People who need reading glasses also read outdoors: a menu on a terrace, a phone on the beach. They now carry a second pair or squint. We want one set: ready-made reading glasses for an adult, with a matching clip-on sunglasses front that belongs to that frame. The wearer puts the sun front on and takes it off with one hand while the glasses stay on the nose. It must cut reflected glare from water and roads as well as brightness, and look like part of the frame when fitted. The set is folded into its case with the sun front on.

It is worn against skin, sweat and sun cream, wiped daily, and left in parked cars. It is sold in shops without an optician at a middle price, so cost matters, but not at the expense of comfort.

| Target | Value |
|---|---|
| Volume | 100,000 sets a year |
| Reading power | +1.50 dioptres |
| Optical centres | 63 mm apart |
| Clear view through each eye, sun front fitted | at least 44 x 38 mm |
| Sun filter | ISO 12312-1 category 3, UV blocked to 400 nm |
| Mass | glasses up to 25 g, sun front up to 11 g |
| Case, inside | 160 x 60 x 45 mm |
| Side force on a head 140 mm wide | 0.2 to 0.8 N a side |
| Hand load at a temple tip, sideways or up and down | 1 N, no lasting bend |
| Hold of the fitted sun front, downward and forward | at least 15 times its weight |
| Force to free it | 0.5 to 2 N |
| Careless forward tug on it | 10 N, no breakage |
| Gap between sun and reading lenses | at least 1 mm |
| Parked car | 70 °C |

# The design

**Holding a sun front that one finger can free**

The hardest pair of targets is the hold and the release. At its 11 g limit the clip weighs 0.11 N, so it must resist 1.6 N downward and forward, yet come away at no more than 2 N.

A sprung clamp at the bridge works with one hand, but its jaws close on the backs of the reading lenses, which I want to keep unscratched. Magnets alone are neater, but against sliding down they offer only friction. At a friction coefficient of 0.2 they need 8 N of pull, 4 N a corner, and prying a corner off would then take well over 2 N.

So I split the work. A ledge on the clip rests on the frame's bridge and takes everything downward. A short lip hangs from the ledge behind the bridge. Two pairs of magnets, one at each upper corner, only have to pull the clip home. The wearer lowers the clip over the bridge and the corners close by themselves.

The magnets are 4 mm discs of grade N45, 2.5 mm thick in the frame and 1.5 mm in the clip. The frame's magnet sits behind a 0.8 mm floor and the clip's is sunk 0.15 mm, so they face each other across 0.95 mm. I estimate 1.8 N a pair, still to be tested. Prying at the clip's end, with the far magnet as fulcrum, takes 1.8 x 123.5 / 133 = 1.7 N. The frame's magnet is pulled against its floor. The clip's is pulled out of its pocket, but 1.8 N over 19 mm² of glued wall is only 0.1 MPa. North faces forward in both parts, so every clip fits every frame.

The lip is 4.4 mm wide, 1.4 mm thick at its root and reaches 3 mm down. With the whole 10 N tug at its end, the root sees 30 N·mm / 1.44 mm³ = 21 MPa. The bridge is hollowed behind, so the lip's back stays about level with the rims and off the nose.

**One curve for both fronts**

The frame wraps round the face on a 130 mm radius, and its back falls 6 mm from the middle of the lens to the magnet. A flat clip would leave the magnets that far apart. I therefore give both fronts concentric curves, the clip's back lying on the frame's face. The reading lens stops 0.8 mm behind that face and the sun lens starts 0.8 mm in front of it, which leaves 1.6 mm between them.

**Lenses and rims**

The reading lens is polycarbonate with a 132.5 mm front radius and a 200 mm back: 0.586 x (1/0.1325 − 1/0.200) = 1.5 dioptres. It is 2.7 mm thick at its optical centre and averages about 2.3 mm, so each weighs 1,860 mm² x 2.3 mm x 1.2 mg/mm³ = 5 g. Glass would weigh over 10 g each and leave under 4 g for the rest of the frame.

For the sun lens, a moulded tint darkens but does not remove glare. I buy a polarised triacetate laminate 1.1 mm thick, 2.5 g each. Two millimetres of tinted polycarbonate would weigh 4.2 g and take the clip to about 13 g.

A split rim with a closing screw would add two screws and their barrels to every frame. I use closed rims that snap over the lens edge. The frame's rims are 3.3 mm deep, with a 110 degree groove 0.7 mm deep. Each clear lens is 0.4 mm larger than its groove, about 0.8% of stretch, so the rim keeps hold. The clip's groove is 0.6 mm deep and its lens only 0.15 mm oversize, because a thin laminate squeezed harder would bulge and curl the clip off the frame.

Frame, clip and temples are black PA6. It is tough, light and elastic enough for the snap. Its drawback is water: it grows about 0.7% in room air, or 0.36 mm across a lens, which uses up most of the clear lens's grip and all of the sun lens's. The groove still holds the sun lens, but loosely.

**Temples that spring, hinges that do not**

The temples are solid PA6, 6 x 2.9 mm at the hinge. They bow outward, then in behind the ears. Where a head touches, 95 mm behind the pivot, they stand 127 mm apart, so a 140 mm head spreads each by 6.5 mm. With a modulus of about 1,100 MPa in room air, temples 2.8 mm thick would give 6.5 x 3 x 1,100 x 9 / 95³ = 0.23 N if the front stayed stiff. But the bridge, 111 mm ahead of that touch, bends as well. Taken as a bar 3.3 mm deep and on average 7.4 mm high, with 10 mm to each side, it would give 0.23 x 111² x 10 / (1,100 x 22) = 1.2 mm a side. That would leave 0.23 x 6.5 / 7.7 = 0.19 N, and the rims and lenses bend too.

So the temples swell outward to about 4 mm between 20 and 40 mm behind the pivot, which doubles that 9 mm⁴ to 18. Each newton then bends the temple by 95³ / (3 x 1,100 x 18) = 14.4 mm and the bridge by 5.1 mm. The lens stiffens its rim; taken as a plate 52 mm wide, 36 mm high and 2.3 mm thick, it adds 107² x 52 / (2,300 x 36) = 7.2 mm. A 140 mm head thus feels 6.5 / 26.7 = 0.24 N a side, and no spring hinge is needed.

One newton outward at the tip bends the temple behind the hinge to 118 N·mm / 9.8 mm³ = 12 MPa. Beside the buried hinge anchor I estimate up to 30 MPa, against a yield of about 45 MPa in room air.

The square front end of the temple stops on the end piece, outside the pivot. The same newton then pulls on the pivot with 123 / 4.6 = 27 N. Moulded plastic knuckles would save four pieces, but one newton up or down at the tip puts 125 N·mm into the root of an eye 2.8 mm wide and 1.4 mm thick: 137 MPa, far beyond PA6. The hinge halves are therefore stainless steel 420, with flared anchors buried in the plastic.

The eye runs in a fork with 0.02 mm of play, closed by an M1.4 screw. The screw's nylon coat is 0.03 mm tight in the eye, and that friction holds the temple where it is put.

**Making 100,000 sets**

The frame front is injection moulded round its two hinge halves. The mould opens front to back, so the eyes stand in line with the pull. Loose lens plates form the grooves and are sprung out of the warm rims. The magnet pockets tilt 19 degrees with the curve and need angled pins. The clip is moulded the same way, with a slide for the inside of the hook that draws down through the nose gap.

The temples are moulded over their hinge leaves. The clear lenses are moulded between polished faces and hard coated. Their gate is cut off on a flat at the top edge, and a pocket in the rim, 0.6 mm above that flat, keeps the stub from lifting the lens.

At 200,000 pairs of hinge halves a year, metal injection moulding pays. The front half is symmetrical, so one tool serves both sides; the fork is handed, and drilled, tapped and then hardened after sintering. Magnets, screws and sun lenses are bought.

**Putting it together**

The magnets are glued into the finished frame from behind, in a fixture keyed for polarity. The clear lenses snap in from the front. Each temple's fork slides over its eye from behind, and the screw goes in from above. The clip gets its magnets, then its sun lenses with their transmission axis upright, and is tried on the frame.

**Against the brief**

- Reading power and optical centres: met, 1.5 dioptres and 63 mm.
- Clear view: met, 49 x 43 mm through the clip, the smaller opening.
- Sun filter: specified to the supplier; to be tested.
- Mass: met, about 22 g and 9.5 g.
- Case: met, about 142 x 50 x 38 mm folded with the clip on.
- Side force: 0.24 N by calculation in room air, but under 0.2 N once the PA6's modulus drops below about 850 MPa, as it does warm or soaked. The temples must be thicker or the plastic stiffer; to be tested, since it follows the PA6's moisture and the lenses' grip in their rims.
- Tip load: the calculated stresses in temple and eye are within yield, but a plain fork would have no margin left, so it is hardened, as below; to be tested, for the buried anchors and for the fork.
- Hold: downward met by the ledge, where 1.6 N makes about 2 MPa; forward 3.6 N, or 38 times the weight, in line with the magnets, to be tested with them. Pulled at its middle, the clip tips about its brow and the magnets alone hold 3.6 x 7 / 24 = 1.1 N, or 11 times. The lip must catch the rest, and sit closer to the bridge if it doesn't.
- Release: 1.7 N calculated for prying one corner; the lift that clears the lip and the other magnet has still to be worked out; both to be tested.
- Tug: met for a pull at the bridge, 21 MPa in the lip; a tug at one end can load the lip up to twice as much, and one at the lower rim four times, 10 x 48 / 12 = 40 N. At the lip's end that makes 83 MPa in its root and about 70 MPa in the ledge, beyond yield, so lip and ledge must be thickened, then both tugs tested.
- Lens gap: met, 1.6 mm.
- Parked car: the magnets are good to 80 °C; glue and laminate are to be tested.
- Skin, sweat, sun cream and wiping: not shown. The frame magnets' nickel backs lie bare, level with the frame's back, and need a cover; steel, plastics and coatings are to be tested.
- Volume: the processes suit it. Cost: not costed.

Some weak spots stay open. PA6 slackens the sun lenses in room air, and if it stays soaked could slacken the clear ones too; an amorphous polyamide is the remedy, and has to replace the PA6 before release. Closing the fork stresses its upper knuckle to an estimated 300 to 400 MPa, about the yield of unhardened 420, so a plain fork could take a slight set. The newton at the tip comes on top of that, so I have the forks hardened and tempered after tapping, at the cost of a furnace run. I order none in volume until hardened samples, screwed shut, have taken that newton without a set. The lip stands 0.5 to 1 mm off the bridge on the centreline and comes close only at its shoulders, where it may catch. A glazed clip may still sit a few tenths of a millimetre off the frame's curve. Its outline matches the frame's, so a finger has only the rounded edge to catch. A push from below should lift it off, but meets the frame's edge too; whether it frees the clip and leaves the glasses on the nose is to be tested.

design.py (build123d, millimetres) builds the pieces and their assembly, and ends with product, the parts list, where each made piece names the folder of its shop programs. Its other words: bodies: what moves as one, the first standing still; joins: how the copies of a body hold; joints: a tree, each at 0 in the pose drawn; after: joints that move first; holds_by: the pair that keeps a setting, or hand, or load; loose: taken away before the rest moves; stops: copies that meet at the end of a range; order: each copy with the way it comes from, and how far; show: about six seconds of the product at work; yearly: how many are made in a year; spec: the ratings, loads, sizes and flows of such a product; turn: leaves its place by turning.

FILE: design.py
"""Reading glasses with a magnetic sun clip."""
from functools import cache
from math import radians, sqrt, tan

from build123d import *


# Curve of both fronts: two spheres centred on one level axis, with the bridge's arch between them.
# Depths count forward from the back of the frame.
BASE_R, CURVE_X, CURVE_Z = 130, 22, 24  # base curve 4
ARCH, ARCH_R, ARCH_FOOT_R = 1.8, 10, 7

# Outline of both fronts: (x, z) on the right half
HALF_WIDTH, END_Z, END_H, CORNER_R = 71.2, 40, 6.2, 1
BRIDGE_TOP, BRIDGE_LOW = 39.5, 34.6
SADDLE = [(4, 0), (8, 0.1), (12, 1.8)]  # z from the top of the bridge
BROW = [(18.5, 44.8), (27.5, 47.6), (38, 48.8), (49.5, 47.9), (58, 45.8), (66, 43.7)]
CHEEK = [(3.4, 34.2), (5.5, 32.2), (6.7, 28.5), (9.7, 18.5), (14.8, 9), (25, 2), (37, 0), (48, 2.2), (57.5, 9.2), (62.5, 19.5),
         (64, 29.5), (65.1, 34.7), (67.8, 36.8)]

# Frame front
FRAME_T, FRAME_EDGE_R = 3.3, 0.4
WINDOW = [(10.6, 30.5), (13, 37.6), (20.7, 43.3), (36, 46.6), (49.5, 45.4), (57.4, 40.5), (61.1, 29), (59.9, 19), (55.6, 10.5),
          (46, 3.8), (37, 2.2), (26.5, 3.8), (17, 10.6), (12.5, 21)]
PAD_X, PAD_Z, PAD_LEAN, PAD_ROOT = 10.6, 21, 20, 0.5
PAD_SPLAY = 24  # the bearing faces open toward the rear, as the nose does
PAD_ROWS = [(0, 23, 3.4), (2.2, 20.5, 2.3), (4.1, 16, 1.4), (5.3, 10, 0.8), (5.7, 4, 0.6)]  # height, length, thickness

# Lens seats and lenses
BEVEL, BEVEL_LAND = 110, 0.4  # standard spectacle lens bevel
WRAP = 6.2  # the slope of the curve at the middle of each lens
GROOVE, GROOVE_AT = 0.7, FRAME_T / 2
OVERSIZE = 0.4  # each clear lens is so much larger than its groove, and keeps the rim stretched
LENS_FRONT, LENS_T, LENS_BACK_R = 2.5, 2.7, 200  # +1.50 dioptres in polycarbonate
PUPILS = 63  # between the optical centres
GATE_FLAT_Z = 47  # a flat on the bevel, inside the groove, where the gate is cut off
GATE_X, GATE_W, GATE_T = 39, 7, 1.5
RELIEF_W, RELIEF_T, RELIEF_H, RELIEF_R = GATE_W + 1.5, GATE_T + 0.4, 0.6, 0.3  # over the flat, for a gate stub of up to 0.5

# Clip
CLIP_AWAY, CLIP_LIFT = 28, 2  # mm in front of the frame; degrees up the curve that clear the hook
CLIP_T, CLIP_EDGE_R = 2.7, 0.3
CLIP_WINDOW = [(11.2, 30.5), (13, 37.4), (20.2, 43), (36.5, 46.3), (48.5, 45), (57, 40), (60.3, 29.5), (58.5, 18.5), (54.5, 11),
               (45.5, 5), (37, 3.3), (27, 4.3), (17.8, 10.2), (12.8, 21)]
SUN_T, SUN_GROOVE, SUN_AT = 1.1, 0.6, FRAME_T + CLIP_T / 2
SUN_OVERSIZE = 0.15  # a light grip, so that the thin lens keeps its curve and the clip lies on the frame
CLIP_BRIDGE_TOP, LEDGE_W, LEDGE_T = 40.8, 16, 1.1
HOOK_W, HOOK_T, HOOK_DROP, HOOK_ROOT_R = 4.4, 1.4, 3, 0.7
HOOK_Y, HOOK_LEAD, HOOK_INNER_R = 0.4, 5, 0.5  # the lip's inner face at its root, its slope and its fillet

# Magnets, grade N45, magnetised along their axes, with north forward in frame and clip alike
MAGNET_D, MAGNET_X, MAGNET_Z = 4, 60.5, 41.2
FRAME_MAGNET_T, CLIP_MAGNET_T, POCKET_FLOOR, CLIP_MAGNET_SUNK, GLUE_GAP = 2.5, 1.5, 0.8, 0.15, 0.05
FRAME_FLOOR, CLIP_FLOOR = FRAME_T - POCKET_FLOOR, FRAME_T + CLIP_MAGNET_SUNK + CLIP_MAGNET_T

# Hinge, about its pivot: x outward, y forward, z along the screw
PIVOT_X, PIVOT_Y = 66.4, -13
SEAT_Y, SEAT_IN, SEAT_OUT, SEAT_H = 1.9, -2.7, 4.6, 5.7  # the open temple's end stops on the seat
SEAT_BLEND = [(0, 0), (2.5, 0.4), (5, 1.6)]  # forward from the seat, and how far the inner side flares there
KNUCKLE_R, FORK_TOP, FORK_LOW, SLOT_END = 1.4, 1.5, -2.3, -3.8
EYE_T, EYE_ROOT_R, LEAD_IN = 1.4, 0.25, 0.15
FORK_GAP = EYE_T + 0.02
PLATE_IN, PLATE_Y, PLATE_H, PLATE_T = -2.2, 1.65, 4, 0.8
LEAF = [(-KNUCKLE_R, 0), (-0.6, -2.5), (1.3, -5.2), (2.7, -5.2), (2.1, KNUCKLE_R), (0, KNUCKLE_R)]
LEAF_R = 1.5
FRONT_ANCHOR, TEMPLE_ANCHOR = (1.2, 2.4, 2.2), (2.2, 4, 1.9)  # neck, flared end, length
ANCHOR_H, TEMPLE_ANCHOR_AT = 2.4, (2, -3.4)
SCREW_D, SCREW_PITCH, SCREW_L, SCREW_HOLE = 1.4, 0.3, 3.8, 1.5  # spectacle screw M1.4 x 0.3
COAT_D = SCREW_HOLE + 0.03
HEAD_D, HEAD_H, HEAD_SLOT = 2.3, 0.7, 0.35

# Temple, about the pivot
BOW = [(3.3, SEAT_Y, 2.9), (5.9, -20, 4), (7.8, -42, 3.8), (7.3, -64, 2.9), (3.6, -83, 3), (-5, -102.5, 3.3), (-18.5, -127.5, 4)]  # x, y, thickness
PROFILE = [(SEAT_Y, 3, -3), (-20, 1.5, -4), (-42, -1.3, -6.3), (-64, -5, -9.6), (-83, -9.6, -14.6), (-102.5, -19.3, -26.2), (-120, -31, -39.1)]  # y, top, bottom
TEMPLE_R, TIP_ROUND = 1, 2.2
SEAM_Y, SEAM_W, SEAM_DEPTH = -66, 0.3, 0.1

SIDES = {"left": -1, "right": 1}
PIVOTS = {side: Pos(side * PIVOT_X, PIVOT_Y, END_Z) for side in (-1, 1)}
FRONT_HINGE_AT = {-1: PIVOTS[-1] * Rot(0, 180, 0), 1: PIVOTS[1]}
ON_BASE, UNDER_TOP = (Align.CENTER, Align.CENTER, Align.MIN), (Align.CENTER, Align.CENTER, Align.MAX)


def on_curve(x, z, depth):
    return Vector(x, sqrt((BASE_R + depth) ** 2 - (abs(x) - CURVE_X) ** 2 - (z - CURVE_Z) ** 2) - BASE_R, z)


def tangent_plane(side, x, z, depth):
    """A plane on the curve at this depth, facing forward, on the radius through a point of the frame's back."""
    foot = on_curve(side * x, z, 0)
    normal = (foot - Vector(side * CURVE_X, -BASE_R, CURVE_Z)).normalized()
    return Plane(foot + normal * depth, x_dir=normal * normal.Y - Vector(0, 1, 0), z_dir=normal)


def magnet_plane(side, depth):
    return tangent_plane(side, MAGNET_X, MAGNET_Z, depth)


@cache
def behind(depth):
    """All that lies behind the curve at this depth."""
    start = Plane(origin=(0, -BASE_R, CURVE_Z)).rotated((-25, 0, 0))
    with BuildPart() as body:
        with BuildSketch(start) as plan:
            with GridLocations(2 * CURVE_X, 0, 2, 1):
                Circle(BASE_R + depth)
            with Locations((0, BASE_R + ARCH - ARCH_R)):
                Circle(ARCH_R + depth)
            with Locations((0, BASE_R - 15)):
                Rectangle(190, 60, mode=Mode.INTERSECT)
            fillet(plan.vertices().sort_by_distance((0, BASE_R + ARCH + depth, 0))[:2], ARCH_FOOT_R - depth)
        revolve(axis=Axis(start.origin, (1, 0, 0)), revolution_arc=50)
    return body.part


def eye_line(window, side, grow=0, count=36):
    """Points (x, z) round a lens opening, grown outward."""
    line = Edge.make_spline([(*p, 0) for p in window], periodic=True)
    points = [line @ (k / count) + (line % (k / count)).cross(Vector(0, 0, -grow)) for k in range(count)]
    return [(side * p.X, p.Y) for p in points]


def ridge(window, side, groove, at, inset=0, rise=0, count=36):
    """Points round the bottom of a lens groove; or drawn in from there, and moved forward along the lens's axis."""
    axis = Vector(0, 1, 0).rotate(Axis.Z, -side * WRAP)
    line = Edge.make_spline([on_curve(x, z, at) for x, z in eye_line(window, side, groove)], periodic=True)
    return [line @ (k / count) + axis.cross(line % (k / count)).normalized() * side * inset + axis * rise for k in range(count)]


def bevelled(window, side, groove, at, land=0):
    """A body with a V edge that follows the curve: sharp for the groove, blunted by a land for the lens."""
    run = tan(radians(BEVEL / 2))
    rises = sorted({-run, -land / 2, land / 2, run})
    rings = [ridge(window, side, groove, at, abs(rise) / run, rise) for rise in rises]
    rings = [[(p.X, -15, p.Z) for p in rings[0]], *rings, [(p.X, 15, p.Z) for p in rings[-1]]]
    return Solid.make_loft([Wire(Edge.make_spline(ring, periodic=True, parameters=list(range(len(ring) + 1)))) for ring in rings], ruled=True)


def both_halves(middle, points):
    return [*[(-x, z) for x, z in reversed(points)], (0, middle), *points]


def front(bridge_top, window, back, thickness, edge_r):
    """Two rims, a bridge and two ends, cut from a curved slab."""
    with BuildPart() as body:
        with BuildSketch(Plane.XZ) as outline:
            with BuildLine():
                saddle = [(x, bridge_top + rise) for x, rise in SADDLE]
                upper = Spline(both_halves(bridge_top, [*saddle, *BROW, (HALF_WIDTH, END_Z + END_H / 2)]))
                lower = Spline(both_halves(BRIDGE_LOW, [*CHEEK, (HALF_WIDTH, END_Z - END_H / 2)]))
                Line(upper @ 0, lower @ 0)
                Line(upper @ 1, lower @ 1)
            make_face()
            fillet(outline.vertices(), CORNER_R)
            for side in (-1, 1):
                with BuildLine():
                    Spline(eye_line(window, side), periodic=True)
                make_face(mode=Mode.SUBTRACT)
        extrude(amount=20, both=True)
        add(behind(back + thickness), mode=Mode.INTERSECT)
        add(behind(back), mode=Mode.SUBTRACT)
        edges = [e for f in body.faces() if f.geom_type in (GeomType.SPHERE, GeomType.TORUS) for e in f.edges()]
        fillet([e for e in edges if edges.count(e) == 1], edge_r)
    return body.part


def nose_pad(side):
    """A rounded wedge that stands back from the rim, with its sloping face on the nose."""
    root = Plane(on_curve(side * PAD_X, PAD_Z, PAD_ROOT), x_dir=(1, 0, 0), z_dir=(0, -1, 0)).rotated((0, -side * PAD_LEAN, 0))
    with BuildPart() as pad:
        for height, length, thickness in PAD_ROWS:
            face = height * tan(radians(PAD_SPLAY)) - PAD_ROWS[0][2] / 2
            with BuildSketch(root.offset(height)):
                with Locations((side * (face + thickness / 2), 0)):
                    Ellipse(thickness / 2, length / 2)
        loft()
    return pad.part


def end_piece(side):
    """The block behind each end of the frame: it carries the hinge and stops the temple."""
    with BuildPart() as block:
        for forward, flare in SEAT_BLEND:
            with BuildSketch(Plane.XZ.offset(-PIVOT_Y - SEAT_Y - forward)):
                with Locations((side * (PIVOT_X + (SEAT_IN - flare + SEAT_OUT) / 2), END_Z)):
                    RectangleRounded(SEAT_OUT - SEAT_IN + flare, SEAT_H, TEMPLE_R)
        loft()
        add(behind(FRAME_T / 3), mode=Mode.INTERSECT)
    return block.part


def magnet_pocket(side, floor, length=FRAME_T):
    """A round blind pocket that opens to the rear."""
    return magnet_plane(side, floor).location * Cylinder(MAGNET_D / 2 + GLUE_GAP, length, align=UNDER_TOP, mode=Mode.PRIVATE)


def gate_relief(side):
    """A pocket in the top of the lens groove, which keeps the stub of the lens's gate off the rim."""
    with BuildPart() as pocket:
        with Locations((side * GATE_X, 0, GATE_FLAT_Z)):
            Box(RELIEF_W, 20, 2 * RELIEF_H)
        add(behind(GROOVE_AT + RELIEF_T / 2), mode=Mode.INTERSECT)
        add(behind(GROOVE_AT - RELIEF_T / 2), mode=Mode.SUBTRACT)
        fillet(pocket.faces().sort_by(Axis.Z)[-1].edges(), RELIEF_R)
    return pocket.part


def hook():
    """A crescent ledge that lies on the frame's bridge, and a round-ended lip that hangs from it in the hollow behind."""
    top, low, rear = BRIDGE_TOP + LEDGE_T, BRIDGE_TOP - HOOK_DROP, HOOK_Y - HOOK_T
    root = on_curve(LEDGE_W / 2, BRIDGE_TOP, SUN_AT).Y
    with BuildPart() as body:
        with BuildSketch(Plane.XY.offset(top)):  # crescent, with its root in the clip's bridge
            with BuildLine():
                ThreePointArc((-LEDGE_W / 2, root), (0, rear), (LEDGE_W / 2, root))
                Polyline((LEDGE_W / 2, root), (0, root + ARCH), (-LEDGE_W / 2, root))
            make_face()
        extrude(amount=low - top - 1)
        fillet(body.edges().filter_by(GeomType.CIRCLE).sort_by(Axis.Z)[-1], FRAME_EDGE_R)
        with BuildSketch(Plane.XZ) as tee:  # lip and ledge, from behind
            with Locations((0, top)):
                SlotOverall(2 * (top - low), HOOK_W, rotation=90)
                Rectangle(2 * LEDGE_W, 2 * LEDGE_T)
            fillet(tee.vertices().sort_by_distance((0, BRIDGE_TOP, 0))[:2], HOOK_ROOT_R)
        extrude(amount=10, both=True, mode=Mode.INTERSECT)
        with BuildSketch(Plane.YZ) as room:  # for the frame's bridge
            Polygon((HOOK_Y, BRIDGE_TOP), (10, BRIDGE_TOP), (10, low - 1), (HOOK_Y - (HOOK_DROP + 1) * tan(radians(HOOK_LEAD)), low - 1), align=None)
            fillet(room.vertices().sort_by_distance((HOOK_Y, BRIDGE_TOP, 0))[0], HOOK_INNER_R)
        extrude(amount=LEDGE_W, both=True, mode=Mode.SUBTRACT)
    return body.part


@cache
def make_frame_front():
    with BuildPart() as frame:
        add(front(BRIDGE_TOP, WINDOW, 0, FRAME_T, FRAME_EDGE_R))
        for side in (-1, 1):
            add([nose_pad(side), end_piece(side)])
            add([magnet_pocket(side, FRAME_FLOOR), FRONT_HINGE_AT[side] * make_front_hinge()], mode=Mode.SUBTRACT)
            add(bevelled(WINDOW, side, GROOVE, GROOVE_AT), mode=Mode.SUBTRACT)
            add(gate_relief(side), mode=Mode.SUBTRACT)
    return frame.part


@cache
def make_clip_front():
    with BuildPart() as clip:
        add(front(CLIP_BRIDGE_TOP, CLIP_WINDOW, FRAME_T, CLIP_T, CLIP_EDGE_R))
        add(hook())
        for side in (-1, 1):
            add([magnet_pocket(side, CLIP_FLOOR), bevelled(CLIP_WINDOW, side, SUN_GROOVE, SUN_AT)], mode=Mode.SUBTRACT)
    return clip.part


@cache
def make_clear_lens(side):
    """A hard-coated polycarbonate meniscus."""
    with BuildPart() as lens:
        add(bevelled(WINDOW, side, GROOVE + OVERSIZE / 2, GROOVE_AT, BEVEL_LAND))
        add(behind(LENS_FRONT), mode=Mode.INTERSECT)
        with Locations(tangent_plane(side, PUPILS / 2, CURVE_Z, LENS_FRONT - LENS_T - LENS_BACK_R).origin):
            Sphere(LENS_BACK_R, mode=Mode.SUBTRACT)
        split(bisect_by=Plane.XY.offset(GATE_FLAT_Z), keep=Keep.BOTTOM)
    return lens.part


@cache
def make_sun_lens(side):
    """A polarising triacetate laminate, which the lens maker presses to the curve and cuts to the rim."""
    with BuildPart() as lens:
        add(bevelled(CLIP_WINDOW, side, SUN_GROOVE + SUN_OVERSIZE / 2, SUN_AT, BEVEL_LAND))
        add(behind(SUN_AT + SUN_T / 2), mode=Mode.INTERSECT)
        add(behind(SUN_AT - SUN_T / 2), mode=Mode.SUBTRACT)
    return lens.part


def anchor(neck, flare, length):
    """The dovetail by which the plastic holds a hinge half."""
    return [(-neck / 2, 0), (neck / 2, 0), (flare / 2, length), (-flare / 2, length)]


@cache
def make_front_hinge(bored=True):
    """One eye on a base plate; turned over, it serves the other side."""
    with BuildPart() as hinge:
        with BuildSketch():  # eye
            Circle(KNUCKLE_R)
            Rectangle(2 * KNUCKLE_R, PLATE_Y, align=(Align.CENTER, Align.MIN))
        extrude(amount=EYE_T / 2, both=True)
        chamfer(hinge.edges().filter_by(GeomType.CIRCLE), LEAD_IN)
        with Locations((PLATE_IN, PLATE_Y, 0)):  # base plate
            Box(KNUCKLE_R - PLATE_IN, PLATE_T, PLATE_H, align=(Align.MIN, Align.MIN, Align.CENTER))
        fillet(hinge.edges().filter_by(Axis.X).sort_by_distance((0, PLATE_Y, 0))[:2], EYE_ROOT_R)
        with BuildSketch():
            with Locations((0, PLATE_Y + PLATE_T)):
                Polygon(*anchor(*FRONT_ANCHOR), align=None)
        extrude(amount=ANCHOR_H / 2, both=True)
        if bored:
            Hole(SCREW_HOLE / 2)
    return hinge.part


def handed(part, side):
    return part if side > 0 else part.mirror(Plane.YZ)


@cache
def make_temple_hinge(side, drilled=True):
    # A fork on a short leaf: a plain friction hinge, with no spring inside
    with BuildPart() as hinge:
        with BuildSketch(Plane.XY.offset(FORK_LOW)) as leaf:
            Polygon(*LEAF, align=None)
            fillet([leaf.vertices().sort_by_distance((*corner, 0))[0] for corner in LEAF[1:3]], LEAF_R)
            Circle(KNUCKLE_R)
        extrude(amount=FORK_TOP - FORK_LOW)
        with Locations((0, SLOT_END, 0)):  # the slot for the eye
            Box(10, 10, FORK_GAP, align=(Align.CENTER, Align.MIN, Align.CENTER), mode=Mode.SUBTRACT)
        with BuildSketch():
            with Locations(Location(TEMPLE_ANCHOR_AT, -90)):
                Polygon(*anchor(*TEMPLE_ANCHOR), align=None)
        extrude(amount=ANCHOR_H / 2, both=True)
        if drilled:  # clear above, tapped below
            Hole(SCREW_D / 2)
            Cylinder(SCREW_HOLE / 2, FORK_TOP, align=ON_BASE, mode=Mode.SUBTRACT)
    return handed(hinge.part, side)


@cache
def blade(inset=0):
    """The right temple: its profile, bowed as seen from above."""
    with BuildPart() as body:
        with BuildSketch(Plane.YZ):
            with BuildLine():
                upper = Spline([(y, top - inset) for y, top, _ in PROFILE])
                lower = Spline([(y, bottom + inset) for y, _, bottom in PROFILE])
                Spline(upper @ 1, lower @ 1, tangents=(upper % 1, -(lower % 1)), tangent_scalars=(TIP_ROUND, TIP_ROUND))
                Line(upper @ 0, lower @ 0)
            make_face()
        extrude(amount=30, both=True)
        with BuildSketch():
            with BuildLine():
                inner, outer = [Spline([(x + way * (t / 2 - inset), y) for x, y, t in BOW]) for way in (-1, 1)]
                Line(inner @ 0, outer @ 0)
                Line(inner @ 1, outer @ 1)
            make_face()
        extrude(amount=50, both=True, mode=Mode.INTERSECT)
        butt, cheeks = body.faces().sort_by(Axis.Y)[-1], body.faces().sort_by(SortBy.AREA)[-2:]
        fillet([e for f in cheeks for e in f.edges() if e not in butt.edges()], TEMPLE_R - inset)
    return body.part


@cache
def make_temple(side):
    # Solid polyamide from end to end, with no core wire and no joint under the seam
    with BuildPart() as temple:
        add(blade())
        with Locations((0, SEAM_Y, 0)):
            Box(30, SEAM_W, 30, mode=Mode.SUBTRACT)
        add(blade(SEAM_DEPTH))
        add(make_temple_hinge(1), mode=Mode.SUBTRACT)
    return handed(temple.part, side)


def make_pivot_screw():
    with BuildPart() as screw:
        Cylinder(HEAD_D / 2, HEAD_H, align=ON_BASE)
        fillet(screw.edges().sort_by(Axis.Z)[-1], 0.4 * HEAD_H)
        with Locations((0, 0, HEAD_H)):
            Box(HEAD_SLOT, 2 * HEAD_D, HEAD_H, mode=Mode.SUBTRACT)
        Cylinder(SCREW_D / 2, SCREW_L, align=UNDER_TOP)
        chamfer(screw.edges().sort_by(Axis.Z)[0], LEAD_IN)
        Cylinder(COAT_D / 2, FORK_TOP + EYE_T / 2 - LEAD_IN, align=UNDER_TOP)
    return screw.part


def make_magnet(thickness):
    with BuildPart() as magnet:
        Cylinder(MAGNET_D / 2, thickness, align=ON_BASE)
        chamfer(magnet.edges().filter_by(GeomType.CIRCLE), 0.15)
    return magnet.part


if __name__ == "__main__":
    clip, left, right = Pos(0, CLIP_AWAY, 0), PIVOTS[-1], PIVOTS[1]
    frame_magnet, clip_magnet, screw = make_magnet(FRAME_MAGNET_T), make_magnet(CLIP_MAGNET_T), make_pivot_screw()
    assembly = Compound(children=[
        Location() * make_frame_front(),  # Frame front-1
        Location() * make_clear_lens(-1),  # Clear lens left-1
        Location() * make_clear_lens(1),  # Clear lens right-1
        *[magnet_plane(side, FRAME_FLOOR - FRAME_MAGNET_T).location * frame_magnet for side in (-1, 1)],  # Frame magnet
        *[FRONT_HINGE_AT[side] * make_front_hinge() for side in (-1, 1)],  # Front hinge
        left * make_temple_hinge(-1),  # Temple hinge left-1
        right * make_temple_hinge(1),  # Temple hinge right-1
        left * make_temple(-1),  # Temple left-1
        right * make_temple(1),  # Temple right-1
        *[pivot * Pos(0, 0, FORK_TOP) * screw for pivot in (left, right)],  # Pivot screw
        clip * make_clip_front(),  # Clip front-1
        clip * make_sun_lens(-1),  # Sun lens left-1
        clip * make_sun_lens(1),  # Sun lens right-1
        *[clip * magnet_plane(side, CLIP_FLOOR - CLIP_MAGNET_T).location * clip_magnet for side in (-1, 1)],  # Clip magnet
    ])


def made(name, material, finish, hands=("",), **more):
    names = [f"{name} {hand}".strip() for hand in hands]
    return {n: {"folder": n.lower().replace(" ", "_"), "material": material, "finish": finish, **more} for n in names}


def glue_in(magnet):
    return [{"put": [f"{magnet}-{k}"], "from": -magnet_plane(side, 0).z_dir, "travel": 10} for k, _, side in HANDS]


HANDS = [(1, "left", -1), (2, "right", 1)]
NYLON = "PA6"
STEEL = "stainless steel 420"
BLACK, FOLD = "#161616 plastic", 85.7
THREAD = {"d": SCREW_D, "pitch": SCREW_PITCH}

product = {
    "name": "Reading glasses with magnetic sun clip",
    "yearly": 100000,

    "pieces": {
        **made("Frame front", NYLON, BLACK),
        **made("Clip front", NYLON, BLACK),
        **made("Clear lens", "PC", "clear", SIDES),
        **{f"Sun lens {n}": {"bought": f"polarised TAC sun lens, {n}, 1.1 thick, base 4, hard coated, UV400, category 3, cut to shape",
                             "material": "acetate", "finish": "#55565c plastic"} for n in SIDES},
        **made("Temple", NYLON, BLACK, SIDES),
        **made("Front hinge", STEEL, "stainless steel"),
        **made("Temple hinge", STEEL, "stainless steel", SIDES, threads=[{"male": False, **THREAD, "from": [0, 0, -FORK_GAP / 2], "to": [0, 0, FORK_LOW]}]),
        "Frame magnet": {"bought": "MAGNET 4x2.5", "finish": "nickel"},
        "Clip magnet": {"bought": "MAGNET 4x1.5", "finish": "nickel"},
        "Pivot screw": {"bought": "spectacle screw M1.4x3.8, nylon coated", "material": "stainless steel 304", "finish": "stainless steel",
                        "threads": [{"male": True, **THREAD, "from": [0, 0, 0], "to": [0, 0, -SCREW_L]}]},
    },
    "bodies": {
        "frame": ["Frame front-1"],
        **{f"{n} temple": [f"Temple {n}-1", f"Temple hinge {n}-1", f"Pivot screw-{k}"] for k, n, _ in HANDS},
        "clip": ["Clip front-1", "Sun lens left-1", "Sun lens right-1", "Clip magnet-1", "Clip magnet-2"],
    },
    "joins": [join for k, n, _ in HANDS for join in (
        ["Frame front-1", f"Front hinge-{k}", "overmould"],
        [f"Clear lens {n}-1", "Frame front-1", "snap"],
        [f"Frame magnet-{k}", "Frame front-1", "glue"],
        [f"Temple {n}-1", f"Temple hinge {n}-1", "overmould"],
        [f"Pivot screw-{k}", f"Temple hinge {n}-1", "press"],
        [f"Sun lens {n}-1", "Clip front-1", "snap"],
        [f"Clip magnet-{k}", "Clip front-1", "glue"])],
    "joints": [
        *[{"name": f"{n} fold", "type": "hinge", "on": "frame", "moves": f"{n} temple", "at": PIVOTS[side].position, "axis": [0, 0, -side],
           "range": [0, FOLD], "holds_by": [f"Pivot screw-{k}", f"Front hinge-{k}"]} for k, n, side in HANDS],
        {"name": "clip", "type": "turn-slide", "on": "frame", "moves": "clip", "at": [0, CLIP_AWAY - BASE_R, CURVE_Z], "axis": [0, -1, 0], "about": [1, 0, 0],
         "range": {"slide": [0, CLIP_AWAY], "turn": [0, CLIP_LIFT]}, "after": {"clip.turn": CLIP_LIFT}, "loose": True},
    ],
    "stops": [*[{"joint": f"{n} fold", "at": 0, "between": [f"Temple {n}-1", "Frame front-1"]} for n in SIDES],
              *[{"joint": f"{n} fold", "at": FOLD, "between": [f"Temple {n}-1", "Frame front-1"]} for n in SIDES],
              {"joint": "clip.slide", "at": CLIP_AWAY, "between": ["Clip front-1", "Frame front-1"]}],
    "order": [
        {"put": ["Front hinge-1", "Front hinge-2"]},
        {"put": ["Frame front-1"], "from": [0, 1, 0], "travel": 15},
        *glue_in("Frame magnet"),
        {"put": ["Clear lens left-1", "Clear lens right-1"], "from": [0, 1, 0], "travel": 15},
        *[step for k, n, side in HANDS for step in (
            {"group": f"{n} temple", "steps": [
                {"put": [f"Temple hinge {n}-1"]},
                {"put": [f"Temple {n}-1"], "from": [side, 0, 0], "travel": 10}]},
            {"put": [f"@{n} temple"], "from": [0, -1, 0], "travel": 10},
            {"put": [f"Pivot screw-{k}"], "from": [0, 0, 1], "travel": 10})],
        {"group": "clip", "steps": [
            {"put": ["Clip front-1"]},
            *glue_in("Clip magnet"),
            {"put": ["Sun lens left-1", "Sun lens right-1"], "from": [0, 1, 0], "travel": 15}]},
        {"put": ["@clip"], "from": [0, 0, 1], "travel": 55},
    ],
    "show": [
        {"move": {"clip.turn": CLIP_LIFT}, "seconds": 0.6},
        {"move": {"clip.slide": CLIP_AWAY}, "seconds": 1.4},
        {"move": {"clip.turn": 0}, "seconds": 1},
        {"move": {"left fold": FOLD}, "seconds": 1.5},
        {"move": {"right fold": FOLD - 3.5}, "seconds": 1.5},  # the second temple lies on the first
    ],
    "spec": {"grams": 31, "loads": [{"joint": f"{n} fold", "newtons": 1} for n in SIDES]},
}
